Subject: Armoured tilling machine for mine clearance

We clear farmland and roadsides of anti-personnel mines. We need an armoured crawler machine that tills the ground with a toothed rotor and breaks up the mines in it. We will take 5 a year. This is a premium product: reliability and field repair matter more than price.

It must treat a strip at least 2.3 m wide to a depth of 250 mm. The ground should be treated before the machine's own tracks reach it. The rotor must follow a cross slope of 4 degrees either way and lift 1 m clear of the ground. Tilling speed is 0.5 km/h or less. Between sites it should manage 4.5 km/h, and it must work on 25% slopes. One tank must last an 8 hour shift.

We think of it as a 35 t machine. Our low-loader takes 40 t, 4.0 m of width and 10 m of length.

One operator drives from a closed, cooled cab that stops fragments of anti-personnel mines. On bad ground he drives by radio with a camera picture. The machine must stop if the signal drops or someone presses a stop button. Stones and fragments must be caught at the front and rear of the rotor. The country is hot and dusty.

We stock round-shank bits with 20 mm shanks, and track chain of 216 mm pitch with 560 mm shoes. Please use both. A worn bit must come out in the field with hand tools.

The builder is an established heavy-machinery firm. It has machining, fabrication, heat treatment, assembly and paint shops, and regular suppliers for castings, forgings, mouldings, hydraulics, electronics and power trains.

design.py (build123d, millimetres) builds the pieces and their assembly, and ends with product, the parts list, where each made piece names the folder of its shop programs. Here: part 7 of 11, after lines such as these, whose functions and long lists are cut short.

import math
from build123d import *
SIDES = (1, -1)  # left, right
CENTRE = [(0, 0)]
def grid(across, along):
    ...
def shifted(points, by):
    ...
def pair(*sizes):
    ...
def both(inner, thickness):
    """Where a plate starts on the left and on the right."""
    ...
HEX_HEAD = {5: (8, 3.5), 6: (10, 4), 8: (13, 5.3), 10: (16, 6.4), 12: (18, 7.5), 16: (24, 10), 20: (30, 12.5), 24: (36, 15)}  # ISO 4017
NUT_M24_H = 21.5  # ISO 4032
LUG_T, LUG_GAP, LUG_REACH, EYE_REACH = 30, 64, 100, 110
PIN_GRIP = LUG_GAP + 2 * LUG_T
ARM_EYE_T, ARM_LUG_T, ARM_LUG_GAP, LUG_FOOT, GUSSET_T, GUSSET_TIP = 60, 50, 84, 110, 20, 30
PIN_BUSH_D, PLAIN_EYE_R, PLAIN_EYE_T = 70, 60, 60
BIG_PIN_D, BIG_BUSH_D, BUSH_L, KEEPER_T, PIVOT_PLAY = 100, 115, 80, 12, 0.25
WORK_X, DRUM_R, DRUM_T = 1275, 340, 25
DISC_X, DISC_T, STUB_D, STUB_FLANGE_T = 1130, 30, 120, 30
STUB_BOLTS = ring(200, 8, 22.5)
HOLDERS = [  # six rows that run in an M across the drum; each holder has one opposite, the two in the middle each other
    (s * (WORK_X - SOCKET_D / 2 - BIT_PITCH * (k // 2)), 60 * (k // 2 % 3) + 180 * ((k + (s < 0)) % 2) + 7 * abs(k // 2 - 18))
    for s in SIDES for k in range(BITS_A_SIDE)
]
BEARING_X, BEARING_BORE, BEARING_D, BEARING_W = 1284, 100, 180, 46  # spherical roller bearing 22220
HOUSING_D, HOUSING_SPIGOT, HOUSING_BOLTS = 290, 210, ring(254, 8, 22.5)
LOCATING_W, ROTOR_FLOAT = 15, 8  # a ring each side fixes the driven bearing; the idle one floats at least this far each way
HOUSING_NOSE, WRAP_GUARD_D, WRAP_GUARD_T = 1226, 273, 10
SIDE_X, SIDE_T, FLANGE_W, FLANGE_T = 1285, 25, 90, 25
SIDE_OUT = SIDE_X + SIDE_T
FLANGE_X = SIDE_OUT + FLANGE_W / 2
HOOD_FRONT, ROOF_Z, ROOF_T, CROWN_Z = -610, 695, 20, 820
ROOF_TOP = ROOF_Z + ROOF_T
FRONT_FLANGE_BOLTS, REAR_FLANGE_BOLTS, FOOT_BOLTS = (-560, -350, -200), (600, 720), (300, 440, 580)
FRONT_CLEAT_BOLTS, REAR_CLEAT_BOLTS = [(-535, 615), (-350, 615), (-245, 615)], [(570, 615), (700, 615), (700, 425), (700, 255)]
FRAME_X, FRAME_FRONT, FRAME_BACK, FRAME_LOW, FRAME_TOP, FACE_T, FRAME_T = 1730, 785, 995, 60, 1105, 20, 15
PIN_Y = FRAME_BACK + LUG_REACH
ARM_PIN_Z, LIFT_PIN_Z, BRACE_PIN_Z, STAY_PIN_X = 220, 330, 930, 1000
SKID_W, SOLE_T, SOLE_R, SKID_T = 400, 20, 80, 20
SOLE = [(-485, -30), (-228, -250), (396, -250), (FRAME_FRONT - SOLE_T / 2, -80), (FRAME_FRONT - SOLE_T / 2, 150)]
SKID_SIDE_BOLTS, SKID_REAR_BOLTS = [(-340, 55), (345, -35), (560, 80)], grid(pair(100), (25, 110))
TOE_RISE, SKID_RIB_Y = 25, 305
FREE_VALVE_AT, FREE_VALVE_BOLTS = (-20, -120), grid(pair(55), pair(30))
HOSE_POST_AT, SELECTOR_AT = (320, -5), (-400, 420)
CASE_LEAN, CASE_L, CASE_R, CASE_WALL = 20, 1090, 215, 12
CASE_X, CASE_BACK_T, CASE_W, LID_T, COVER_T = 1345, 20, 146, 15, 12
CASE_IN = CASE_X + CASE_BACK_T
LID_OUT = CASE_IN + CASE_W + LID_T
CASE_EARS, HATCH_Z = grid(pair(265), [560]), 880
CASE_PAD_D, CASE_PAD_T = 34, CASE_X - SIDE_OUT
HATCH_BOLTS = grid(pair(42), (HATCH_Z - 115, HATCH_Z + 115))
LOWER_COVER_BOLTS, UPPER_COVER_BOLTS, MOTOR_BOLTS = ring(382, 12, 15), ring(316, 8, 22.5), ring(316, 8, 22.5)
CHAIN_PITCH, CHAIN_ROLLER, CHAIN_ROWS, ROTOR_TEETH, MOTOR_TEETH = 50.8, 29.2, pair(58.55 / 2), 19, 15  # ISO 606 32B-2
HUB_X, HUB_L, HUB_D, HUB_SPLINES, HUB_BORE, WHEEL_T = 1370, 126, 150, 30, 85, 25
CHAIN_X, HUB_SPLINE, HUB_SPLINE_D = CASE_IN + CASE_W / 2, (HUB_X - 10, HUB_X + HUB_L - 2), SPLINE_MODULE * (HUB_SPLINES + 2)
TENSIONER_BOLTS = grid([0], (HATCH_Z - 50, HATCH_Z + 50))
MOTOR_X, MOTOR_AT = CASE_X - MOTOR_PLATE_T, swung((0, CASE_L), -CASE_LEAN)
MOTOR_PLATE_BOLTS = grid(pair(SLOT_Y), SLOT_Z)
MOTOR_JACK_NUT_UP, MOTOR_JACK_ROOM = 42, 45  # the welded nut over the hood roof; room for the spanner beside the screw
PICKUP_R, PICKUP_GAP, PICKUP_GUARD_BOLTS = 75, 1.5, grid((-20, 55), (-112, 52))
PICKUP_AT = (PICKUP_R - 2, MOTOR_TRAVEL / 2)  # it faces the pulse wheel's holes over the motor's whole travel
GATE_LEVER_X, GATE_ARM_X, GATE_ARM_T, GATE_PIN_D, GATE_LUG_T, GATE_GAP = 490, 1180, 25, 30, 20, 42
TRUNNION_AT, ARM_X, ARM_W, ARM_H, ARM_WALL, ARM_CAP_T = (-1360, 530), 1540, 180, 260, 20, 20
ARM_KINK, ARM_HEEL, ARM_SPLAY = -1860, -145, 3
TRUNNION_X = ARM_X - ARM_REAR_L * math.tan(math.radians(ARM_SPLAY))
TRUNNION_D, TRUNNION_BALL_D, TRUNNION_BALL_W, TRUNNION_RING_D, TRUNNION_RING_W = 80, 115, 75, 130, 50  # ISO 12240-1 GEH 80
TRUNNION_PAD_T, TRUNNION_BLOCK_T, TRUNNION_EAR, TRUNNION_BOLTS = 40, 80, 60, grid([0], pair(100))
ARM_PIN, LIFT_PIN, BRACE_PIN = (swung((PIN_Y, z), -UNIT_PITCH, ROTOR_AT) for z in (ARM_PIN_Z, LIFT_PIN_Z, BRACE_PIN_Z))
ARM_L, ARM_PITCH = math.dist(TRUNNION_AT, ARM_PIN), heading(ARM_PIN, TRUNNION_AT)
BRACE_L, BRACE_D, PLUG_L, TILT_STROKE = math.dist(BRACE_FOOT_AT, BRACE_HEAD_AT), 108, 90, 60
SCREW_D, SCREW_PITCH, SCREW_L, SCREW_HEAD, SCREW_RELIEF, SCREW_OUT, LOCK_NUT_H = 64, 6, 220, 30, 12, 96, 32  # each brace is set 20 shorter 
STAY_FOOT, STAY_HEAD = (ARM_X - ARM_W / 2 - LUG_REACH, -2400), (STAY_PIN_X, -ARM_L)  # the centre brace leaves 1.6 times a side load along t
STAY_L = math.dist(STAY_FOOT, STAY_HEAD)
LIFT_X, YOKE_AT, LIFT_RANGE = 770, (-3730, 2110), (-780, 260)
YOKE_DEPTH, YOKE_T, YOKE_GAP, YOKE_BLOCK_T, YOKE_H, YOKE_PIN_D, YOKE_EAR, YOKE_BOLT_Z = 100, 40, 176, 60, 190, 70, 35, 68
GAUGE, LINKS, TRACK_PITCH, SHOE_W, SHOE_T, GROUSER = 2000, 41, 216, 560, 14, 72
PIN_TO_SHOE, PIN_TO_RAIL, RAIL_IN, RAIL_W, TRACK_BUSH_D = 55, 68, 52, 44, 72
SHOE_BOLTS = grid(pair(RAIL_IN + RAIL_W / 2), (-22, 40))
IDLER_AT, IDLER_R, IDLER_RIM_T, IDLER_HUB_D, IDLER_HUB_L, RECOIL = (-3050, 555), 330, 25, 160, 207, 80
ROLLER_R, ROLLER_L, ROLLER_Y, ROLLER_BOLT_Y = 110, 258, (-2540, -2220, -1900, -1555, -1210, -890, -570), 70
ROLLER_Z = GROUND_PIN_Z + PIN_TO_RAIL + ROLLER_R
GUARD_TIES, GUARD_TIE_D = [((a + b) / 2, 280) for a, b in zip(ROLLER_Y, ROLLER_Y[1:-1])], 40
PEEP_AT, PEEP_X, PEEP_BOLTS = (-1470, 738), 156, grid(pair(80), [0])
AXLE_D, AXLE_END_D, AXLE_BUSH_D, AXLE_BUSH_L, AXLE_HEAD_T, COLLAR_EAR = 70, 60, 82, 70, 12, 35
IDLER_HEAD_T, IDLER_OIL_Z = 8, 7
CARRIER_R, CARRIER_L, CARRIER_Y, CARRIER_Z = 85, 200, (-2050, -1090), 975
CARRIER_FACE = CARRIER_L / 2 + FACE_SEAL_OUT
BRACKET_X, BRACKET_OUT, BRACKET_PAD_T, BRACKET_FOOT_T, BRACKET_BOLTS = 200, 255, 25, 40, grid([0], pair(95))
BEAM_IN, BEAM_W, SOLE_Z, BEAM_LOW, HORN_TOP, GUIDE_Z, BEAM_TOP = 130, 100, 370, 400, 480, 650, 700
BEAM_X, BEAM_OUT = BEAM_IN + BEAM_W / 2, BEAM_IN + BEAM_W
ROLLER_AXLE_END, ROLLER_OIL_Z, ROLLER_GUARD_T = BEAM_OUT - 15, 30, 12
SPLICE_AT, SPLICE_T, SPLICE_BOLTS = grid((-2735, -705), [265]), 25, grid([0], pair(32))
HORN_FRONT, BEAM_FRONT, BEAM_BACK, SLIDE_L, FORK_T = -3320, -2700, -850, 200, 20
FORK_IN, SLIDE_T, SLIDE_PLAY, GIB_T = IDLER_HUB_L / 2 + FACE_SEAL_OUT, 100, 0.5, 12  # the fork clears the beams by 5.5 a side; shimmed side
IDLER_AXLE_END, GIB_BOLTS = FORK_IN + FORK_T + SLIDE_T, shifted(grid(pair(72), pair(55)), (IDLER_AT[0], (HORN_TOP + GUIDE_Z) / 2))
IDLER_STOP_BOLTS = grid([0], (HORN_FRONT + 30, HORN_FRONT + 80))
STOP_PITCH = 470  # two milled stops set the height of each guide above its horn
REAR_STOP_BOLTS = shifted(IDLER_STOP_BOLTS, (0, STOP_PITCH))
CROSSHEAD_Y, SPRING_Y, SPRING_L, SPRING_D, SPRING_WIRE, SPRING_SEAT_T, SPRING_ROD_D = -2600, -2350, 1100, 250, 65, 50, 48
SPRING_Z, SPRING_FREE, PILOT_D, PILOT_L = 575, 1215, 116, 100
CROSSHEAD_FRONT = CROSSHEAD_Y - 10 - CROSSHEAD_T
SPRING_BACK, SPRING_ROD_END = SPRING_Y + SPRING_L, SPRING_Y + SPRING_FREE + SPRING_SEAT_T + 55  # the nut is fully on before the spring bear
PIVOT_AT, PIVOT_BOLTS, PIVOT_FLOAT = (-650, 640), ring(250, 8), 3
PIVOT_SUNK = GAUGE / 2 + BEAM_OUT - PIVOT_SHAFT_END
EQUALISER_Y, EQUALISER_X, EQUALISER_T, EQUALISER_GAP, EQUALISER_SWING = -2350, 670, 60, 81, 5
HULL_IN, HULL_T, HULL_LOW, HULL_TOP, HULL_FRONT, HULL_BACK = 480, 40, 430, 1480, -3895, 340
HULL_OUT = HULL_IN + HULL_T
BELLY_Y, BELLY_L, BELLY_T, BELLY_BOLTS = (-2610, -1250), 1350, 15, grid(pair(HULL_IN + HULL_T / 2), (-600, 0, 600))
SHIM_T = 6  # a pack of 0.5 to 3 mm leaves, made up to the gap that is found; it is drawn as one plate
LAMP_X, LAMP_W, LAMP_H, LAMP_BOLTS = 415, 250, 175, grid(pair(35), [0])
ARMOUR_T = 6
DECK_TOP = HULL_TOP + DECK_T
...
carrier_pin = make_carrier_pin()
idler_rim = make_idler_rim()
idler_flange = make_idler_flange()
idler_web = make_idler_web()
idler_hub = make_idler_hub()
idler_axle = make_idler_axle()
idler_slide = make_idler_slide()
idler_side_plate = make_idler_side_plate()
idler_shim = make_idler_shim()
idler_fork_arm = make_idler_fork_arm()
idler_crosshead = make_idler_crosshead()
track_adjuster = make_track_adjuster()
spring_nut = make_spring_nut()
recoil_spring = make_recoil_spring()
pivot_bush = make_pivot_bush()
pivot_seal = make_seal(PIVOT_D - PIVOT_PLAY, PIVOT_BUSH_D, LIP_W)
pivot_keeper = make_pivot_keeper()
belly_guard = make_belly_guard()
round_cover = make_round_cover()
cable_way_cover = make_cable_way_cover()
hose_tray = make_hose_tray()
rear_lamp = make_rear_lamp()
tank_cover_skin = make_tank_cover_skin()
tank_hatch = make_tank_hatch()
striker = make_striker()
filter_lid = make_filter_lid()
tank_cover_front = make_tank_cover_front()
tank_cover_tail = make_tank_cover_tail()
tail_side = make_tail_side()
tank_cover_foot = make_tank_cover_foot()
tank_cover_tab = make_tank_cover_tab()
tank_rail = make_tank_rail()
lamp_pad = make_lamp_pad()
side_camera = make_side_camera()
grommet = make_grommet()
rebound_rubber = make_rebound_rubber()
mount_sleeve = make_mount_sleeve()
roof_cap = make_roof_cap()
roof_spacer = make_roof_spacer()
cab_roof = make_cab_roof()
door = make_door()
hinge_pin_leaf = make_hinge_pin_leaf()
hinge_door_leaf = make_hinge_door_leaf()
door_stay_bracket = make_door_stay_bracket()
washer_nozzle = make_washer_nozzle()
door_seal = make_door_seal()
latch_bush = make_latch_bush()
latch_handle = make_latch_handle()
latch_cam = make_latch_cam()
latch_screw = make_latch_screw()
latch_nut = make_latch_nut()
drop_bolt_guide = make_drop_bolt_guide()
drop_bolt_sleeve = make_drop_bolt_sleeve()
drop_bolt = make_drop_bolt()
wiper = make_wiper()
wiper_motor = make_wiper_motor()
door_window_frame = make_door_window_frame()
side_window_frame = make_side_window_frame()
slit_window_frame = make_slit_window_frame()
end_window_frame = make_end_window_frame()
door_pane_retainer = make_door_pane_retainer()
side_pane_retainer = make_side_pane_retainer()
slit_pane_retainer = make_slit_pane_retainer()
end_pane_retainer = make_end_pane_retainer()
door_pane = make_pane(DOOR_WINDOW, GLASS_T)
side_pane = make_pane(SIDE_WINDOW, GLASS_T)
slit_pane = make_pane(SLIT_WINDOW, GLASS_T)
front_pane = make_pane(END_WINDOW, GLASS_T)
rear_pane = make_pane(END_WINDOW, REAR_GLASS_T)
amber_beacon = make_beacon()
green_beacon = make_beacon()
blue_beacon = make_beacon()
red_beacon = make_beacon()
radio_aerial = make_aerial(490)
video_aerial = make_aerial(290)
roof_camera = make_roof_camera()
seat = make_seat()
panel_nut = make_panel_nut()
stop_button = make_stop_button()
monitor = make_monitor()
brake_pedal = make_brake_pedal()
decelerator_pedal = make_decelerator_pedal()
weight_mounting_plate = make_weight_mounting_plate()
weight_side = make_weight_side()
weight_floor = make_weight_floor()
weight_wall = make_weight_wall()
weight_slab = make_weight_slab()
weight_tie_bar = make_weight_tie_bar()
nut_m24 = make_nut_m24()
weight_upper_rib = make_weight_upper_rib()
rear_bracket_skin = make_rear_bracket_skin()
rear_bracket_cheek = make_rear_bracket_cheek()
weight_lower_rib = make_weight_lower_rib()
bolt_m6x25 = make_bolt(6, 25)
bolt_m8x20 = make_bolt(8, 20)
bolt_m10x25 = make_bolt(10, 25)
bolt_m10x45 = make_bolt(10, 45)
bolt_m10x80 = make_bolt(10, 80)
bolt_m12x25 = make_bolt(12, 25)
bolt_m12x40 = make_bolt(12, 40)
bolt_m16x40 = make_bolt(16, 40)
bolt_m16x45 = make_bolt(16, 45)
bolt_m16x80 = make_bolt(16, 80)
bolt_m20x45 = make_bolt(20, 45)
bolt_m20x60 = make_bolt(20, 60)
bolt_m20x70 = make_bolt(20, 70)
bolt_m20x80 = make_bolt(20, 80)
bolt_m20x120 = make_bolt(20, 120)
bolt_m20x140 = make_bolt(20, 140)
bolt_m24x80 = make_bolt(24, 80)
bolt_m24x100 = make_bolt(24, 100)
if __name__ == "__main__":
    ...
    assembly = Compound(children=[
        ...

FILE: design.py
        Pos(*SEAT_AT, CAB_LOW) * seat,  # Seat-1
        Pos(*MONITOR_AT, CAB_LOW) * monitor,  # Monitor-1
        *[at * bolt_m12x40 for at in spots(level(CAB_LOW - CAB_FLOOR_T), shifted(SEAT_BOLTS, SEAT_AT), -1)],  # Bolt M12x40
        *[at * bolt_m10x25 for at in spots(level(CAB_LOW + 10), shifted(MONITOR_BOLTS, MONITOR_AT))],  # Bolt M10x25
        Pos(*BRAKE_PEDAL_AT, CAB_LOW) * brake_pedal,  # Brake pedal-1
        *[at * bolt_m10x25 for at in spots(level(CAB_LOW + 6), shifted(LAMP_BOLTS, BRAKE_PEDAL_AT))],  # Bolt M10x25
        Pos(*PEDAL_AT, CAB_LOW) * decelerator_pedal,  # Decelerator pedal-1
        *[at * bolt_m10x25 for at in spots(level(CAB_LOW + 6), shifted(LAMP_BOLTS, PEDAL_AT))],  # Bolt M10x25
        *[CAB_SIDE[s] * Pos(-s * PANE_X, 0, 0) * side_pane for s in SIDES],  # Side pane
        *[CAB_SIDE[s] * Pos(-s * PANE_X, 0, 0) * slit_pane for s in SIDES],  # Slit pane
        FRONT_WINDOW * Pos(-PANE_X, 0, 0) * front_pane,  # Front pane-1
        REAR_WINDOW * Pos(-(ARMOUR_T + REAR_GLASS_T) / 2, 0, 0) * rear_pane,  # Rear pane-1
        *[CAB_SIDE[s] * Pos(-s * RETAINER_X, 0, 0) * side_pane_retainer for s in SIDES],  # Side pane retainer
        *[CAB_SIDE[s] * Pos(-s * RETAINER_X, 0, 0) * slit_pane_retainer for s in SIDES],  # Slit pane retainer
        *[at * Pos(glass - RETAINER_X, 0, 0) * end_pane_retainer for at, glass in ((FRONT_WINDOW, 0), (REAR_WINDOW, GLASS_T - REAR_GLASS_T))],  # End pane retainer
        *[CAB_SIDE[s] * Pos(s * ARMOUR_T, 0, 0) * side_window_frame for s in SIDES],  # Side window frame
        *[CAB_SIDE[s] * Pos(s * ARMOUR_T, 0, 0) * slit_window_frame for s in SIDES],  # Slit window frame
        *[at * Pos(ARMOUR_T, 0, 0) * end_window_frame for at in (FRONT_WINDOW, REAR_WINDOW)],  # End window frame
        *[CAB_SIDE[s] * at * bolt_m10x80 for s in SIDES for at in spots(side(s * 1.5 * ARMOUR_T), window_bolts(SIDE_WINDOW) + window_bolts(SLIT_WINDOW), s)],  # Bolt M10x80
        *[FRONT_WINDOW * at * bolt_m10x80 for at in spots(side(1.5 * ARMOUR_T), window_bolts(END_WINDOW))],  # Bolt M10x80
        *[REAR_WINDOW * at * bolt_m10x45 for at in spots(side(1.5 * ARMOUR_T), window_bolts(END_WINDOW))],  # Bolt M10x45
        Pos(0, CAB_FRONT, FRONT_WIPER_Z) * Rot(90, 0, 0) * Rot(0, 0, 160) * wiper,  # Wiper-1
        Pos(0, CAB_FRONT, FRONT_WIPER_Z) * Rot(90, 0, 0) * wiper_motor,  # Wiper motor-1
        *[DOOR_LEAF[s] * door for s in SIDES],  # Door
        *[DOOR_LEAF[s] * Pos(s * (ARMOUR_T / 2 + 20), 570, 3030) * door_stay_bracket for s in SIDES],  # Door stay bracket
        *[DOOR_LEAF[s] * Pos(s * ARMOUR_T / 2, 90, 2900) * Rot(90, 0, 0) * OUT[s] * grab_handle for s in SIDES],  # Grab handle
        *[DROP[s] * drop_bolt_guide for s in SIDES],  # Drop bolt guide
        *[DROP[s] * drop_bolt for s in SIDES],  # Drop bolt
        *[DOOR_HINGES[s, z] * hinge_door_leaf for s in SIDES for z in DOOR_HINGE_Z],  # Hinge door leaf
        *[DOOR_HINGES[s, z] * hinge_pin_leaf for s in SIDES for z in DOOR_HINGE_Z],  # Hinge pin leaf
        *[DROP[s] * drop_bolt_sleeve for s in SIDES],  # Drop bolt sleeve
        *[DOOR_LEAF[s] * Pos(-s * ARMOUR_T, 0, 0) * door_seal for s in SIDES],  # Door seal
        *[DOOR_LEAF[s] * Pos(-s * PANE_X, 0, 0) * door_pane for s in SIDES],  # Door pane
        *[DOOR_LEAF[s] * Pos(-s * RETAINER_X, 0, 0) * door_pane_retainer for s in SIDES],  # Door pane retainer
        *[DOOR_LEAF[s] * Pos(s * ARMOUR_T, 0, 0) * door_window_frame for s in SIDES],  # Door window frame
        *[DOOR_LEAF[s] * at * bolt_m10x80 for s in SIDES for at in spots(side(s * 1.5 * ARMOUR_T), window_bolts(DOOR_WINDOW), s)],  # Bolt M10x80
        *[DOOR_LEAF[s] * Pos(0, *NOZZLE_AT) * OUT[s] * washer_nozzle for s in SIDES],  # Washer nozzle
        *[LATCH[s] * latch_bush for s in SIDES],  # Latch bush
        *[LATCH[s] * latch_handle for s in SIDES],  # Latch handle
        *[DOOR_LEAF[s] * Pos(-s * ARMOUR_T / 2, *NOZZLE_AT) * OUT[s] * panel_nut for s in SIDES],  # Panel nut
        *[LATCH[s] * Pos(0, 0, -ARMOUR_T / 2) * latch_nut for s in SIDES],  # Latch nut
        *[LATCH[s] * latch_cam for s in SIDES],  # Latch cam
        *[LATCH[s] * at * latch_screw for s in SIDES for at in spots(level(-CAM_BACK), CENTRE, -1)],  # Latch screw
        *[DOOR_LEAF[s] * Pos(0, *WIPER_AT) * Rot(130, 0, 0) * OUT[s] * wiper for s in SIDES],  # Wiper
        *[DOOR_LEAF[s] * Pos(0, *WIPER_AT) * OUT[s] * wiper_motor for s in SIDES],  # Wiper motor
        HERE * cab_roof,  # Cab roof-1
        *[Pos(*p, CAP_Z) * roof_spacer for p in CAP_BOLTS],  # Roof spacer
        HERE * roof_cap,  # Roof cap-1
        *[at * bolt_m10x80 for at in spots(level(CAB_ROOF_Z), CAP_BOLTS)],  # Bolt M10x80
        Pos(*BEACON_AT[0], CAB_ROOF_Z) * amber_beacon,  # Amber beacon-1
        Pos(*BEACON_AT[1], CAB_ROOF_Z) * green_beacon,  # Green beacon-1
        Pos(*BEACON_AT[2], CAB_ROOF_Z) * blue_beacon,  # Blue beacon-1
        Pos(*BEACON_AT[3], CAB_ROOF_Z) * red_beacon,  # Red beacon-1
        Pos(*CAMERA_AT, CAB_ROOF_Z) * roof_camera,  # Roof camera-1
        *[Pos(*p, CAB_ROOF_Z) * at * bolt_m8x20 for p in BEACON_AT + [CAMERA_AT] for at in spots(level(8), BEACON_BOLTS)],  # Bolt M8x20
        Pos(*AERIAL_AT[0], CAB_ROOF_Z) * radio_aerial,  # Radio aerial-1
        Pos(*AERIAL_AT[1], CAB_ROOF_Z) * video_aerial,  # Video aerial-1
        *[Pos(*p, HULL_TOP - REBOUND_H) * mount_sleeve for p in CAB_MOUNTS],  # Mount sleeve
        *[Pos(*p, HULL_TOP - REBOUND_H) * rebound_rubber for p in CAB_MOUNTS],  # Rebound rubber
        *[Pos(*p, HULL_TOP - REBOUND_H - KEEPER_T) * small_keeper for p in CAB_MOUNTS],  # Small keeper
        *[at * bolt_m20x120 for at in spots(level(HULL_TOP - REBOUND_H - KEEPER_T), CAB_MOUNTS, -1)],  # Bolt M20x120
        TRAY * hose_tray,  # Hose tray-1
        *[TRAY * at * bolt_m10x25 for at in spots(OUTRIGGER_SOLE.offset(-OUTRIGGER_T - ARMOUR_T), TRAY_BOLTS, -1)],  # Bolt M10x25
        *[at * round_cover for at in ROUND_COVERS],  # Round cover
        *[at * Pos(*p, ACCESS_T) * bolt_m12x25 for at in ROUND_COVERS for p in ROUND_COVER_BOLTS],  # Bolt M12x25
        WAY_COVER * cable_way_cover,  # Cable way cover-1
        *[WAY_COVER * at * bolt_m12x25 for at in spots(side(ACCESS_T), WAY_COVER_BOLTS)],  # Bolt M12x25
        Pos(HULL_OUT + ACCESS_T, *LEAD_WAY) * ALONG_X * grommet,  # Grommet-8
        *[Pos(0, y, 0) * belly_guard for y in BELLY_Y],  # Belly guard
        *[Pos(0, y, 0) * at * bolt_m16x40 for y in BELLY_Y for at in spots(level(HULL_LOW - 15), BELLY_BOLTS, -1)],  # Bolt M16x40
        # tank covers
        *[Pos(0, TANK_MID, 0) * FLIP[s] * tank_cover_skin for s in SIDES],  # Tank cover skin
        *[Pos(x, 0, 0) * tank_cover_foot for x in pair(TANK_FOOT_X)],  # Tank cover foot
        *[Pos(0, y, 0) * FLIP[s] * tank_cover_front for s in SIDES for y in (TANK_FRONT - ARMOUR_T / 2, TANK_BACK + ARMOUR_T / 2)],  # Tank cover front
        *[Pos(*p, DECK_TOP) * tank_cover_tab for p in TANK_TABS],  # Tank cover tab
        *[Pos(x, 0, 0) * tail_side for x in both(TANK_EDGE - ARMOUR_T, ARMOUR_T)],  # Tail side
        *[Pos(x, 0, 0) * tank_cover_tail for x in pair((TANK_IN + TANK_EDGE) / 2 - ARMOUR_T)],  # Tank cover tail
        *[Pos(x, TANK_FRONT - ARMOUR_T, 1830) * Rot(90, 0, 0) * tank_rail for x in pair(TANK_IN + 130)],  # Tank rail
        *[Pos(x, y, TANK_ROOF) * grab_handle for x, y in grid(pair(1075), (-950, -260))],  # Grab handle
        *[REAR_LAMP[s] * lamp_pad for s in SIDES],  # Lamp pad
        Pos(*SIDE_CAMERA_AT, TANK_ROOF) * lamp_pad,  # Lamp pad-3
        *[at * bolt_m12x40 for at in spots(level(HULL_TOP), grid(pair(TANK_FOOT_X), TANK_FOOT_BOLTS) + TANK_TABS, -1)],  # Bolt M12x40
        *[HATCH_FACE[s] * Pos(-s * ARMOUR_T / 2, 0, 0) * tank_hatch for s in SIDES],  # Tank hatch
        *[at * paddle_handle for at in HATCH_LATCHES],  # Paddle handle
        *[at * paddle_bolt for at in HATCH_LATCHES],  # Paddle bolt
        *[at * striker for at in HATCH_LATCHES],  # Striker
        *[at * panel_hinge_base for s in SIDES for at in HATCH_HINGES[s]],  # Panel hinge base
        *[at * panel_hinge_leaf for s in SIDES for at in HATCH_HINGES[s]],  # Panel hinge leaf
        *[at * filter_lid for at in FILTER_LIDS],  # Filter lid
        *[lid * at * bolt_m6x25 for lid in FILTER_LIDS for at in spots(level(ARMOUR_T), FILTER_LID_BOLTS)],  # Bolt M6x25
        *[at * stop_button for at in REAR_STOPS],  # Stop button
        *[at * Pos(0, 0, -ARMOUR_T) * panel_nut for at in REAR_STOPS],  # Panel nut
        *[LOCK_LEVER[s] * Pos(0, 0, CONSOLE_H - 3) * panel_nut for s in SIDES],  # Panel nut
        *[REAR_LAMP[s] * Pos(0, 0, LAMP_PAD_T) * rear_lamp for s in SIDES],  # Rear lamp
        Pos(*SIDE_CAMERA_AT, TANK_ROOF + LAMP_PAD_T) * side_camera,  # Side camera-1
        *[pad * at * bolt_m10x25 for pad in (*REAR_LAMP.values(), Pos(*SIDE_CAMERA_AT, TANK_ROOF)) for at in spots(level(LAMP_PAD_T + 6), LAMP_BOLTS)],  # Bolt M10x25
        # track frames
        *[TRACK[s] * Pos(s * BEAM_X, BEAM_BACK, (BEAM_LOW + BEAM_TOP) / 2) * track_beam for s in SIDES],  # Track beam
        *[TRACK[s] * Pos(0, y, 0) * spring_bulkhead for s in SIDES for y in (SPRING_BACK, SPRING_ROD_END + RECOIL)],  # Spring bulkhead
        *[TRACK[s] * Pos(0, SPRING_BACK - PILOT_L, SPRING_Z) * ALONG_Y * spring_pilot for s in SIDES],  # Spring pilot
        *[TRACK[s] * Pos(-s * BEAM_X, BEAM_BACK, (BEAM_LOW + BEAM_TOP) / 2) * track_beam for s in SIDES],  # Track beam
        *[at * sole_bar for at in BEAMS],  # Sole bar
        *[at * pivot_cheek for at in BEAMS],  # Pivot cheek
        *[TRACK[s] * Pos(0, *PIVOT_AT) * pivot_tube for s in SIDES],  # Pivot tube
        *[at * beam_end for at in BEAMS],  # Beam end
        *[at * idler_horn for at in BEAMS],  # Idler horn
        *[at * idler_guide for at in BEAMS],  # Idler guide
        *[TRACK[s] * Pos(x, 0, 0) * roller_guard for s in SIDES for x in both(BEAM_OUT, ROLLER_GUARD_T)],  # Roller guard
        *[Pos(s * EQUALISER_X, EQUALISER_Y + y, PIVOT_AT[1]) * FLIP[s] * equaliser_lug for s in SIDES for y in pair(PIN_GRIP / 2 - 12.5)],  # Equaliser lug
        *[Pos(x, TRUNNION_AT[0], 0) * trunnion_pad for x in both(GAUGE / 2 + BEAM_OUT, TRUNNION_PAD_T)],  # Trunnion pad
        *[Pos(s * TRUNNION_X, *TRUNNION_AT) * OUT[s] * trunnion for s in SIDES],  # Trunnion
        *[at * Pos(BRACKET_X, 0, BEAM_TOP) * carrier_pad for at in CARRIERS],  # Carrier pad
        *[TRACK[s] * spring_cover for s in SIDES],  # Spring cover
        *[TRACK[s] * Pos(x, *PEEP_AT) * spring_cover_lid for s in SIDES for x in both(PEEP_X, ARMOUR_T)],  # Spring cover lid
        *[TRACK[s] * at * bolt_m10x25 for s in SIDES for end in SIDES for at in spots(side(end * (PEEP_X + ARMOUR_T)), shifted(PEEP_BOLTS, PEEP_AT), end)],  # Bolt M10x25

        *[at * Pos(inward * (BEAM_W - BUSH_L) / 2 - BUSH_L / 2, *PIVOT_AT) * ALONG_X * pivot_bush for at, inward in zip(BEAMS, PIVOT_BUSH_SHIFT)],  # Pivot bush
        *[TRACK[s] * Pos(-s * BEAM_X, *PIVOT_AT) * OUT[-s] * Pos(0, 0, BUSH_L / 2 + 1) * pivot_seal for s in SIDES],  # Pivot seal
        *[TRACK[s] * Pos(0, SPRING_Y, SPRING_Z) * ALONG_Y * recoil_spring for s in SIDES],  # Recoil spring
        *[TRACK[s] * idler_crosshead for s in SIDES],  # Idler crosshead
        *[TRACK[s] * Pos(x, 0, 0) * idler_fork_arm for s in SIDES for x in both(FORK_IN, FORK_T)],  # Idler fork arm
        *[at * idler_slide for at in SLIDES],  # Idler slide
        *[at * idler_shim for at in SLIDES],  # Idler shim
        *[at * idler_side_plate for at in SLIDES],  # Idler side plate
        *[at * Pos(SLIDE_T + SHIM_T + GIB_T, *p) * ALONG_X * bolt_m16x45 for at in SLIDES for p in GIB_BOLTS],  # Bolt M16x45
        *[TRACK[s] * Pos(0, 0, SPRING_Z) * ALONG_Y * track_adjuster for s in SIDES],  # Track adjuster
        *[IDLER[s] * ALONG_X * idler_hub for s in SIDES],  # Idler hub
        *[IDLER[s] * Pos(x, 0, 0) * idler_web for s in SIDES for x in both(65, 15)],  # Idler web
        *[IDLER[s] * idler_rim for s in SIDES],  # Idler rim
        *[IDLER[s] * idler_flange for s in SIDES],  # Idler flange
        *[at * axle_bush for at in IDLER_ENDS],  # Axle bush
        *[at * axle_seal for at in IDLER_ENDS],  # Axle seal
        *[at * axle_seal_sleeve for at in IDLER_ENDS],  # Axle seal sleeve
        *[IDLER[s] * OUT[s] * idler_axle for s in SIDES],  # Idler axle
        *[IDLER[s] * OUT[s] * Pos(0, 0, IDLER_AXLE_END + IDLER_HEAD_T) * oil_plug for s in SIDES],  # Oil plug
        *[IDLER[s] * OUT[-s] * Pos(0, 0, IDLER_AXLE_END) * small_keeper for s in SIDES],  # Small keeper
        *[IDLER[s] * OUT[-s] * Pos(0, 0, IDLER_AXLE_END + KEEPER_T) * bolt_m20x45 for s in SIDES],  # Bolt M20x45
        *[TRACK[s] * Pos(0, SPRING_BACK + SPRING_SEAT_T, SPRING_Z) * ALONG_Y * spring_nut for s in SIDES],  # Spring nut
        *[at * idler_stop for at in BEAMS],  # Idler stop
        *[beam * at * bolt_m20x80 for beam in BEAMS for at in spots(level(BEAM_TOP), IDLER_STOP_BOLTS)],  # Bolt M20x80
        *[beam * at * bolt_m20x140 for beam in BEAMS for at in spots(level(SOLE_Z), IDLER_STOP_BOLTS, -1)],  # Bolt M20x140
        *[at * Pos(0, STOP_PITCH, 0) * idler_stop for at in BEAMS],  # Idler stop
        *[at * Pos(*p, BEAM_TOP) * bolt_m20x80 for at in BEAMS for p in REAR_STOP_BOLTS],  # Bolt M20x80
        *[TRACK[s] * at * bolt_m20x80 for s in SIDES for at in spots(front(CROSSHEAD_FRONT), [(0, SPRING_Z)])],  # Bolt M20x80
        *[at * spot * bolt_m20x140 for at in BEAMS for spot in spots(level(SOLE_Z), REAR_STOP_BOLTS, -1)],  # Bolt M20x140
        *[at * guard_splice for at in SPLICES],  # Guard splice
        *[at * Pos(SPLICE_T, *p) * ALONG_X * bolt_m16x40 for at in SPLICES for p in SPLICE_BOLTS],  # Bolt M16x40
        *[at * ALONG_X * track_roller for at in ROLLERS],  # Track roller
        *[at * axle_bush for at in ROLLER_ENDS],  # Axle bush
        *[at * axle_seal for at in ROLLER_ENDS],  # Axle seal
        *[at * axle_seal_sleeve for at in ROLLER_ENDS],  # Axle seal sleeve
        *[at * roller_axle for at in ROLLER_AXLES],  # Roller axle
        *[at * Pos(0, 0, ROLLER_AXLE_END) * oil_plug for at in ROLLER_AXLES],  # Oil plug
        *[at * Pos(x, 0, 0) * roller_collar for at in ROLLERS for x in pair(BEAM_X)],  # Roller collar
        *[TRACK[s] * Pos(0, *p) * guard_tie for s in SIDES for p in GUARD_TIES],  # Guard tie
        *[TRACK[s] * at * bolt_m20x45 for s in SIDES for end in SIDES for at in spots(side(end * (BEAM_OUT + 12)), GUARD_TIES, end)],  # Bolt M20x45
        *[roller * at * bolt_m20x60 for roller in ROLLERS for at in spots(level(SOLE_Z - ROLLER_Z - COLLAR_EAR), grid(pair(BEAM_X), pair(ROLLER_BOLT_Y)), -1)],  # Bolt M20x60
        *[at * Pos(BRACKET_X, 0, BEAM_TOP + BRACKET_PAD_T) * carrier_foot for at in CARRIERS],  # Carrier foot
        *[at * carrier_bracket for at in CARRIERS],  # Carrier bracket
        *[carrier * Pos(BRACKET_X, 0, 0) * at * bolt_m20x60 for carrier in CARRIERS for at in spots(level(BEAM_TOP + BRACKET_PAD_T + BRACKET_FOOT_T), BRACKET_BOLTS)],  # Bolt M20x60
        *[at * Pos(0, 0, CARRIER_Z) * ALONG_X * carrier_roller for at in CARRIERS],  # Carrier roller
        *[at * axle_bush for at in CARRIER_ENDS],  # Axle bush
        *[at * axle_seal for at in CARRIER_ENDS],  # Axle seal
        *[at * axle_seal_sleeve for at in CARRIER_ENDS],  # Axle seal sleeve
        *[at * Pos(0, 0, CARRIER_Z) * ALONG_X * carrier_pin for at in CARRIERS],  # Carrier pin
        *[at * Pos(-CARRIER_FACE - AXLE_HEAD_T, 0, CARRIER_Z) * OUT[-1] * oil_plug for at in CARRIERS],  # Oil plug
        *[at * Pos(BRACKET_OUT, 0, CARRIER_Z) * ALONG_X * small_keeper for at in CARRIERS],  # Small keeper
        *[at * Pos(BRACKET_OUT + KEEPER_T, 0, CARRIER_Z) * ALONG_X * bolt_m20x45 for at in CARRIERS],  # Bolt M20x45
        *[Pos(x, EQUALISER_Y, PIVOT_AT[1]) * ALONG_Y * joint_pin for x in pair(EQUALISER_X)],  # Joint pin
        *[Pos(x, EQUALISER_Y, PIVOT_AT[1]) * ALONG_Y * circlip_60 for x in pair(EQUALISER_X)],  # Circlip 60
        *[PIVOT_END[s] * pivot_keeper for s in SIDES],  # Pivot keeper
        *[PIVOT_END[s] * Pos(0, 0, 20 - PIVOT_SUNK) * bolt_m20x60 for s in SIDES],  # Bolt M20x60
        *[PIVOT_END[s] * pivot_cover for s in SIDES],  # Pivot cover
        *[PIVOT_END[s] * at * bolt_m16x45 for s in SIDES for at in spots(level(20), PIVOT_BOLTS)],  # Bolt M16x45
        *[PIVOT_END[s] * Pos(0, 0, 52) * oil_plug for s in SIDES],  # Oil plug
        # tracks
        *[TRACK[s] * track_chain for s in SIDES],  # Track chain
        *[TRACK[s] * link * Pos(0, 0, -PIN_TO_SHOE) * track_shoe for s in SIDES for link in TRACK_LINKS],  # Track shoe
        *[TRACK[s] * link * at * shoe_bolt for s in SIDES for link in TRACK_LINKS for at in spots(level(-PIN_TO_SHOE - SHOE_T), SHOE_BOLTS, -1)],  # Shoe bolt
        *[TRACK[s] * link * Pos(*p, 30 - PIN_TO_SHOE) * track_nut for s in SIDES for p in SHOE_BOLTS for link in TRACK_LINKS],  # Track nut
        # counterweight
        HERE * weight_mounting_plate,  # Weight mounting plate-1
        *[Pos(x, 0, 0) * weight_side for x in both(WEIGHT_IN, WEIGHT_SIDE_T)],  # Weight side
        HERE * weight_floor,  # Weight floor-1
        *[Pos(0, y, 0) * weight_wall for y in (BAY_FRONT - WEIGHT_WALL_T, BAY_BACK)],  # Weight wall
        *[Pos(x, 0, 0) * weight_upper_rib for x in both(WEIGHT_IN + WEIGHT_SIDE_T, 60)],  # Weight upper rib
        *[Pos(x, 0, 0) * rear_bracket_skin for x in both(WEIGHT_IN + WEIGHT_SIDE_T, BRACKET_W)],  # Rear bracket skin
        *[Pos(x, 0, 0) * rear_bracket_cheek for x in both(WEIGHT_IN + WEIGHT_SIDE_T + BRACKET_W, BRACKET_CHEEK_T)],  # Rear bracket cheek
        *[Pos(x, 0, 0) * weight_lower_rib for x in both(WEIGHT_IN + WEIGHT_SIDE_T, 60)],  # Weight lower rib
        *[at * bolt_m24x80 for at in spots(front(WEIGHT_Y + WEIGHT_PLATE_T), WEIGHT_BOLTS, -1)],  # Bolt M24x80
        *[Pos(0, SLAB_Y + SLAB_T * (k + 1), 0) * weight_slab for k in range(SLABS)],  # Weight slab
        *[at * Pos(0, 0, SLABS * SLAB_T / 2 + JACK_L) * bolt_m24x100 for at in JACKS],  # Bolt M24x100
        *[at * Pos(0, 0, BAY_OUT) * nut_m24 for at in JACKS],  # Nut M24
        TIE * weight_tie_bar,  # Weight tie bar-1
        *[TIE * Rot(90 * s, 0, 0) * Pos(0, 0, BAY_OUT) * small_keeper for s in SIDES],  # Small keeper
        *[TIE * Rot(90 * s, 0, 0) * Pos(0, 0, BAY_OUT + KEEPER_T) * bolt_m20x45 for s in SIDES],  # Bolt M20x45
        # push arms
        *[Pos(s * TRUNNION_X, *TRUNNION_AT) * OUT[s] * trunnion_ball for s in SIDES],  # Trunnion ball
        *[Pos(s * TRUNNION_X, *TRUNNION_AT) * OUT[s] * trunnion_outer_ring for s in SIDES],  # Trunnion outer ring
        *[Pos(s * (TRUNNION_X + TRUNNION_BALL_W / 2), *TRUNNION_AT) * OUT[s] * small_keeper for s in SIDES],  # Small keeper
        *[Pos(s * (TRUNNION_X + TRUNNION_BALL_W / 2 + KEEPER_T), *TRUNNION_AT) * OUT[s] * bolt_m20x45 for s in SIDES],  # Bolt M20x45
        *[ARM * Pos(x, 0, 0) * arm_front_box for x in pair(ARM_X)],  # Arm front box
        *[ARM * Pos(x, EYE_REACH + ARM_CAP_T - ARM_L, 0) * arm_diaphragm for x in pair(ARM_X)],  # Arm diaphragm
        *[ARM * Pos(x, ARM_KINK, 0) * arm_joint_plate for x in pair(ARM_X)],  # Arm joint plate
        *[ARM_REAR[s] * arm_rear_box for s in SIDES],  # Arm rear box
        *[ARM * Pos(x, ARM_HEEL, 0) * arm_diaphragm for x in pair(TRUNNION_X)],  # Arm diaphragm
        *[ARM * Pos(x, -ARM_L, 0) * arm_eye for x in pair(ARM_X)],  # Arm eye
        *[ARM * Pos(x, 0, 0) * ALONG_Y * trunnion_block for x in pair(TRUNNION_X)],  # Trunnion block
        *[ARM * Pos(s * (TRUNNION_X + 20), -570, ARM_H / 2) * Rot(0, 0, s * ARM_SPLAY) * arm_step for s in SIDES],  # Arm step
        *[ARM * Pos(x, -2620, ARM_H / 2) * arm_step for x in pair(ARM_X)],  # Arm step
        *[BRACE_FOOT[s] * foot_pad for s in SIDES],  # Foot pad
        *[BRACE_FOOT[s] * Pos(dx, 0, 0) * Rot(90, 0, 0) * lug for s in SIDES for dx in LUGS],  # Lug
        *[ARM * Pos(*STAY_FOOT) * Rot(0, 0, 90) * ALONG_X * Pos(dx, 0, 0) * lug for dx in LUGS],  # Lug
        *[Pos(x, *ARM_PIN) * ALONG_X * ball_outer_ring for x in pair(ARM_X)],  # Ball outer ring
        *[Pos(x, *ARM_PIN) * ALONG_X * ball_inner_ring for x in pair(ARM_X)],  # Ball inner ring
        *[ARM_FORK[s] * OUT[end] * circlip_105 for s in SIDES for end in SIDES],  # Circlip 105
        *[ARM * Pos(x, 0, 0) * ALONG_Y * trunnion_cap for x in pair(TRUNNION_X)],  # Trunnion cap
        *[ARM * Pos(x, 0, 0) * ALONG_Y * at * bolt_m24x100 for x in pair(TRUNNION_X) for at in spots(level(TRUNNION_EAR), TRUNNION_BOLTS)],  # Bolt M24x100
        # braces and cylinders
        BRACE[1] * Pos(0, (BRACE_L - SCREW_OUT) / 2, 0) * brace_tube,  # Brace tube-1
        BRACE[1] * Pos(0, EYE_REACH, 0) * ALONG_Y * brace_plug,  # Brace plug-1
        BRACE_HEADS[0] * Pos(0, 0, SCREW_OUT) * brace_nut,  # Brace nut-1
        BRACE_HEADS[0] * brace_screw,  # Brace screw-1
        BRACE_HEADS[0] * brace_lock_nut,  # Brace lock nut-1
        BRACE[1] * Pos(0, -PLAIN_EYE_R, 0) * Rot(90, 0, 0) * grease_nipple,  # Grease nipple-2
        BRACE[1] * plain_eye,  # Plain eye-1
        BRACE[1] * Pos(0, BRACE_L, 0) * Rot(180, 0, 0) * ball_eye,  # Ball eye-1
        BRACE[1] * Pos(0, BRACE_L, 0) * ALONG_X * ball_outer_ring,  # Ball outer ring-5
        Pos(ARM_X, *BRACE_PIN) * ALONG_X * ball_inner_ring,  # Ball inner ring-5
        STAY * Pos(0, (STAY_L - SCREW_OUT) / 2, 0) * centre_brace_tube,  # Centre brace tube-1
        STAY * Pos(0, EYE_REACH, 0) * ALONG_Y * brace_plug,  # Brace plug-2
        BRACE_HEADS[1] * Pos(0, 0, SCREW_OUT) * brace_nut,  # Brace nut-2
        BRACE_HEADS[1] * brace_screw,  # Brace screw-2
        BRACE_HEADS[1] * brace_lock_nut,  # Brace lock nut-2
        STAY * Pos(0, -PLAIN_EYE_R, 0) * Rot(90, 0, 0) * grease_nipple,  # Grease nipple-3
        STAY * plain_eye,  # Plain eye-2
        STAY * Pos(0, STAY_L, 0) * Rot(180, 0, 0) * ball_eye,  # Ball eye-2
        ARM * Pos(*STAY_HEAD) * ball_outer_ring,  # Ball outer ring-6
        UNIT * Pos(STAY_PIN_X, PIN_Y, ARM_PIN_Z) * ball_inner_ring,  # Ball inner ring-6
        BRACE[-1] * tilt_cylinder_barrel,  # Tilt cylinder barrel-1
        BRACE[-1] * tilt_cylinder_rod,  # Tilt cylinder rod-1
        *[at * ALONG_X * eye_bush for at in (BRACE[1], STAY, BRACE[-1])],  # Eye bush
        BRACE[-1] * Pos(0, -PLAIN_EYE_R, 0) * Rot(90, 0, 0) * grease_nipple,  # Grease nipple-4
        BRACE[-1] * Pos(0, BRACE_L, 0) * ALONG_X * ball_outer_ring,  # Ball outer ring-7
        Pos(-ARM_X, *BRACE_PIN) * ALONG_X * ball_inner_ring,  # Ball inner ring-7
        *[LIFT[s] * lift_cylinder_barrel for s in SIDES],  # Lift cylinder barrel
        *[LIFT[s] * lift_cylinder_rod for s in SIDES],  # Lift cylinder rod
        *[Pos(x, *LIFT_PIN) * ALONG_X * ball_outer_ring for x in pair(LIFT_X)],  # Ball outer ring
        *[Pos(x, *LIFT_PIN) * ALONG_X * ball_inner_ring for x in pair(LIFT_X)],  # Ball inner ring
        *[YOKE[s] * at * yoke_cap for s in SIDES for at in YOKE_BEARINGS],  # Yoke cap
        *[YOKE[s] * at * Pos(0, 0, 62) * grease_nipple for s in SIDES for at in YOKE_BEARINGS],  # Grease nipple
        *[YOKE[s] * cap * at * bolt_m20x70 for s in SIDES for cap in YOKE_BEARINGS for at in spots(level(YOKE_EAR), grid([0], pair(YOKE_BOLT_Z)))],  # Bolt M20x70
        # rear frame and hood
        UNIT * frame_face,  # Frame face-1
        *[UNIT * Pos(x + dx + LUG_T / 2, 0, 0) * frame_rib for x, dx in grid(pair(ARM_X, LIFT_X), LUGS)],  # Frame rib
        *[UNIT * Pos(0, 0, ARM_PIN_Z + dz + LUG_T / 2) * stay_rib for dz in LUGS],  # Stay rib
        *[UNIT * Pos(0, 0, z) * frame_chord for z in (FRAME_LOW, FRAME_TOP - FRAME_T)],  # Frame chord
        *[UNIT * Pos(x, 0, 0) * frame_end for x in both(FRAME_X - FRAME_T, FRAME_T)],  # Frame end
        UNIT * frame_back,  # Frame back-1
        *[ARM_FORK[s] * Pos(dx, 0, 0) * arm_lug for s in SIDES for dx in both(ARM_LUG_GAP / 2, ARM_LUG_T)],  # Arm lug
        *[ARM_FORK[s] * Pos(0, 0, dz) * fork_gusset for s in SIDES for dz in both(LUG_FOOT, GUSSET_T)],  # Fork gusset
        *[ARM_FORK[s] * OUT[end] * lug_bush for s in SIDES for end in SIDES],  # Lug bush
        *[UNIT * Pos(s * x + dx, PIN_Y, z) * lug for x, z in ((ARM_X, BRACE_PIN_Z), (LIFT_X, LIFT_PIN_Z)) for s in SIDES for dx in LUGS],  # Lug
        *[UNIT * Pos(STAY_PIN_X, PIN_Y, ARM_PIN_Z) * ALONG_X * Pos(dx, 0, 0) * lug for dx in LUGS],  # Lug
        UNIT * hood_roof,  # Hood roof-1
        *[UNIT * Pos(x, 0, 0) * hood_gusset for x in pair(WORK_X, 260)],  # Hood gusset
        UNIT * hood_crown,  # Hood crown-1
        *[UNIT * Pos(x, 0, 0) * crown_end for x in both(WORK_X, 15)],  # Crown end
        *[UNIT * Pos(0, -270, 0) * FLIP[s] * crown_gusset for s in SIDES],  # Crown gusset
        *[UNIT * Pos(x, -455, ROOF_TOP) * lifting_eye for x in pair(WORK_X + 15 + LIFTING_EYE_D / 2)],  # Lifting eye
        *[UNIT * Pos(x, 0, 0) * liner_rib for x in (-1100, 0, 1100)],  # Liner rib
        *[UNIT * Pos(x, 0, 0) * front_cleat for x in both(SIDE_X - SIDE_T, SIDE_T)],  # Front cleat
        *[UNIT * Pos(x, 0, 0) * rear_cleat for x in both(SIDE_X - SIDE_T, SIDE_T)],  # Rear cleat
        UNIT * hood_liner,  # Hood liner-1
        *[UNIT * Pos(x + dx, 0, 0) * gate_hinge_lug for x, dx in grid(pair(GATE_LEVER_X, GATE_ARM_X), both(GATE_GAP / 2, GATE_LUG_T))],  # Gate hinge lug
        *[UNIT * Pos(x + dx, 0, 0) * gate_cylinder_lug for x, dx in grid(pair(GATE_LEVER_X), both(GATE_GAP / 2, GATE_LUG_T))],  # Gate cylinder lug
        *[UNIT * Pos(*p, z) * valve_pad for p, z in ((FREE_VALVE_AT, CROWN_Z), (SELECTOR_AT, ROOF_TOP))],  # Valve pad
        UNIT * Pos(*HOSE_POST_AT, CROWN_Z) * hose_post,  # Hose post-1
        UNIT * Pos(HOSE_X, FRAME_FRONT, FRAME_TOP) * hose_bulkhead,  # Hose bulkhead-1
        MAST_LUG * mast_lug,  # Mast lug-1
        # rotor
        UNIT * drum_shell,  # Drum shell-1
        *[UNIT * OUT[s] * Pos(0, 0, DISC_X) * drum_disc for s in SIDES],  # Drum disc
        *[UNIT * OUT[s] * wrap_guard for s in SIDES],  # Wrap guard
        *[UNIT * Pos(x, 0, 0) * Rot(angle, 0, 0) * SOCKET * bit_holder for x, angle in HOLDERS],  # Bit holder
        *[UNIT * Pos(x, 0, 0) * Rot(angle, 0, 0) * SOCKET * bit for x, angle in HOLDERS],  # Bit
        UNIT * OUT[1] * driven_stub_shaft,  # Driven stub shaft-1
        UNIT * OUT[-1] * idle_stub_shaft,  # Idle stub shaft-1
        *[UNIT * OUT[s] * at * bolt_m20x60 for s in SIDES for at in spots(level(DISC_X + DISC_T + STUB_FLANGE_T), STUB_BOLTS)],  # Bolt M20x60
        # side plates and rotor bearings
        *[UNIT * Pos(x, 0, 0) * side_plate for x in both(SIDE_X, SIDE_T)],  # Side plate
        *[UNIT * Pos(x, 0, 0) * front_flange_bar for x in pair(FLANGE_X)],  # Front flange bar
        *[UNIT * Pos(x, 0, 0) * rear_flange_bar for x in pair(FLANGE_X)],  # Rear flange bar
        *[UNIT * Pos(x, 0, 0) * foot_bar for x in pair(FLANGE_X)],  # Foot bar
        *[UNIT * at * bolt_m20x45 for at in spots(level(ROOF_TOP), grid(pair(FLANGE_X), FRONT_FLANGE_BOLTS + REAR_FLANGE_BOLTS))],  # Bolt M20x45
        *[UNIT * at * bolt_m20x45 for at in spots(front(FRAME_FRONT - FLANGE_T), grid(pair(FLANGE_X), FOOT_BOLTS))],  # Bolt M20x45
        *[UNIT * at * bolt_m20x60 for s in SIDES for at in spots(side(s * SIDE_OUT), FRONT_CLEAT_BOLTS + REAR_CLEAT_BOLTS, s)],  # Bolt M20x60
        *[UNIT * OUT[s] * bearing_housing for s in SIDES],  # Bearing housing
        *[UNIT * OUT[-s] * Pos(0, 0, -HOUSING_NOSE) * rotor_face_seal for s in SIDES],  # Rotor face seal
        *[UNIT * OUT[-s] * Pos(0, 0, -HOUSING_NOSE) * rotor_face_seal_sleeve for s in SIDES],  # Rotor face seal sleeve
        *[UNIT * OUT[s] * rotor_bearing_outer_ring for s in SIDES],  # Rotor bearing outer ring
        *[UNIT * OUT[s] * rotor_bearing_inner_ring for s in SIDES],  # Rotor bearing inner ring
        UNIT * ALONG_X * locating_ring,  # Locating ring-1
        UNIT * ALONG_X * Pos(0, 0, -BEARING_W - LOCATING_W) * locating_ring,  # Locating ring-2
        UNIT * OUT[-1] * Pos(0, 0, BEARING_X + BEARING_W) * large_keeper,  # Large keeper-4
        UNIT * OUT[-1] * Pos(0, 0, BEARING_X + BEARING_W + KEEPER_T) * bolt_m20x45,  # Bolt M20x45-50
        UNIT * OUT[-1] * bearing_cap,  # Bearing cap-1
        UNIT * OUT[-1] * Pos(0, 0, CASE_IN + 15) * oil_plug,  # Oil plug-27
        # rotor drive
        *[CASE * at * case_pad for at in spots(side(SIDE_OUT), CASE_EARS)],  # Case pad
        CASE * case_back,  # Case back-1
        HATCH * case_front_wall,  # Case front wall-1
        CASE * case_rear_wall,  # Case rear wall-1
        *[at * case_bow for at in (CASE * Rot(180, 0, 0), MOTOR)],  # Case bow
        CASE * case_lid,  # Case lid-1
        MOTOR * motor_plate,  # Motor plate-1
        MOTOR_JACK * Pos(0, 0, MOTOR_JACK_NUT_UP) * nut_m24,  # Nut M24-5
        MOTOR_JACK * Pos(0, 0, MOTOR_JACK_NUT_UP - NUT_M24_H) * nut_m24,  # Nut M24-6

        MOTOR_JACK * Pos(0, 0, HEX_HEAD[24][1]) * Rot(180, 0, 0) * bolt_m24x100,  # Bolt M24x100-13
        MOTOR * ALONG_X * rotor_motor,  # Rotor motor-1
        MOTOR * ALONG_X * rotor_motor_shaft,  # Rotor motor shaft-1
        *[MOTOR * at * bolt_m16x40 for at in spots(side(MOTOR_X - 20), MOTOR_BOLTS, -1)],  # Bolt M16x40
        *[UNIT * at * bolt_m16x80 for s in SIDES for at in spots(side(s * CASE_IN), HOUSING_BOLTS, s)],  # Bolt M16x80
        *[CASE * at * bolt_m16x80 for at in spots(side(CASE_IN), CASE_EARS)],  # Bolt M16x80
        *[MOTOR * at * case_pad for at in spots(side(MOTOR_X), MOTOR_PLATE_BOLTS, -1)],  # Case pad
        *[MOTOR * at * bolt_m16x80 for at in spots(side(MOTOR_X - CASE_PAD_T), MOTOR_PLATE_BOLTS, -1)],  # Bolt M16x80
        UNIT * ALONG_X * hub_spacer,  # Hub spacer-1
        UNIT * ALONG_X * chain_wheel_hub,  # Chain wheel hub-1
        *[CASE * Rot(wraps(CHAIN_WHEELS)[0][0], 0, 0) * side(CHAIN_X + row).location * rotor_chain_wheel for row in CHAIN_ROWS],  # Rotor chain wheel
        UNIT * ALONG_X * Pos(0, 0, HUB_X + HUB_L) * large_keeper,  # Large keeper-5
        UNIT * ALONG_X * Pos(0, 0, HUB_X + HUB_L + KEEPER_T) * bolt_m20x45,  # Bolt M20x45-51
        MOTOR * ALONG_X * chain_wheel_hub,  # Chain wheel hub-2
        *[MOTOR * Rot(wraps(CHAIN_WHEELS)[1][0], 0, 0) * side(CHAIN_X + row).location * motor_chain_wheel for row in CHAIN_ROWS],  # Motor chain wheel
        MOTOR * ALONG_X * Pos(0, 0, HUB_X + HUB_L) * pulse_wheel,  # Pulse wheel-1
        MOTOR * ALONG_X * Pos(0, 0, HUB_X + HUB_L + KEEPER_T) * bolt_m20x45,  # Bolt M20x45-52
        CASE * roller_chain,  # Roller chain-1
        CASE * ALONG_X * lower_case_cover,  # Lower case cover-1
        MOTOR * upper_case_cover,  # Upper case cover-1
        *[CASE * at * bolt_m12x25 for at in spots(side(LID_OUT + COVER_T), LOWER_COVER_BOLTS + shifted(UPPER_COVER_BOLTS, (0, CASE_L)))],  # Bolt M12x25
        CASE * ALONG_X * Pos(0, 0, LID_OUT + COVER_T) * oil_plug,  # Oil plug-28
        CASE * Rot(180, 0, 0) * BOW_PORT * oil_plug,  # Oil plug-29
        MOTOR * BOW_PORT * breather_plug,  # Breather plug-1
        MOTOR * Pos(LID_OUT + COVER_T, *PICKUP_AT) * ALONG_X * speed_pickup,  # Speed pickup-1
        PICKUP_GUARD * pickup_guard,  # Pickup guard-1
        PICKUP_GUARD * pickup_guard_end,  # Pickup guard end-1
        *[PICKUP_GUARD * at * bolt_m8x20 for at in spots(side(LID_OUT + COVER_T + 4), PICKUP_GUARD_BOLTS)],  # Bolt M8x20
        HATCH * case_hatch,  # Case hatch-1
        HATCH * chain_tensioner,  # Chain tensioner-1
        *[HATCH * at * bolt_m10x25 for at in spots(front(-CASE_R - 6), TENSIONER_BOLTS)],  # Bolt M10x25
        *[HATCH * at * bolt_m10x25 for at in spots(front(-CASE_R - 6), HATCH_BOLTS)],  # Bolt M10x25
        # skids and guards
        *[UNIT * Pos(x, 0, 0) * skid_sole for x in pair(SIDE_OUT + SKID_W / 2)],  # Skid sole
        *[UNIT * Pos(x, 0, 0) * skid_cheek for x in both(SIDE_OUT, SKID_T)],  # Skid cheek
        *[UNIT * Pos(x, 0, 0) * skid_rim for x in both(SIDE_OUT + SKID_W - SKID_T - 12, SKID_T)],  # Skid rim
        *[UNIT * Pos(s * (SIDE_OUT + SKID_T), SKID_RIB_Y, SOLE[1][1] + SOLE_T / 2) * FLIP[s] * skid_rib for s in SIDES],  # Skid rib
        *[UNIT * Pos(x, *beside(SOLE, SOLE_T / 2)[0]) * Rot(TOE_RISE, 0, 0) * skid_toe for x in pair(SIDE_OUT + SKID_W / 2)],  # Skid toe
        *[UNIT * at * bolt_m20x45 for s in SIDES for at in spots(side(s * (SIDE_OUT + SKID_T)), SKID_SIDE_BOLTS, s)],  # Bolt M20x45
        *[UNIT * Pos(x, 0, 0) * at * bolt_m20x45 for x in pair(SIDE_OUT + SKID_W / 2) for at in spots(front(FRAME_FRONT - SOLE_T), SKID_REAR_BOLTS)],  # Bolt M20x45
        UNIT * box_guard,  # Box guard-1
        UNIT * box_guard_top,  # Box guard top-1
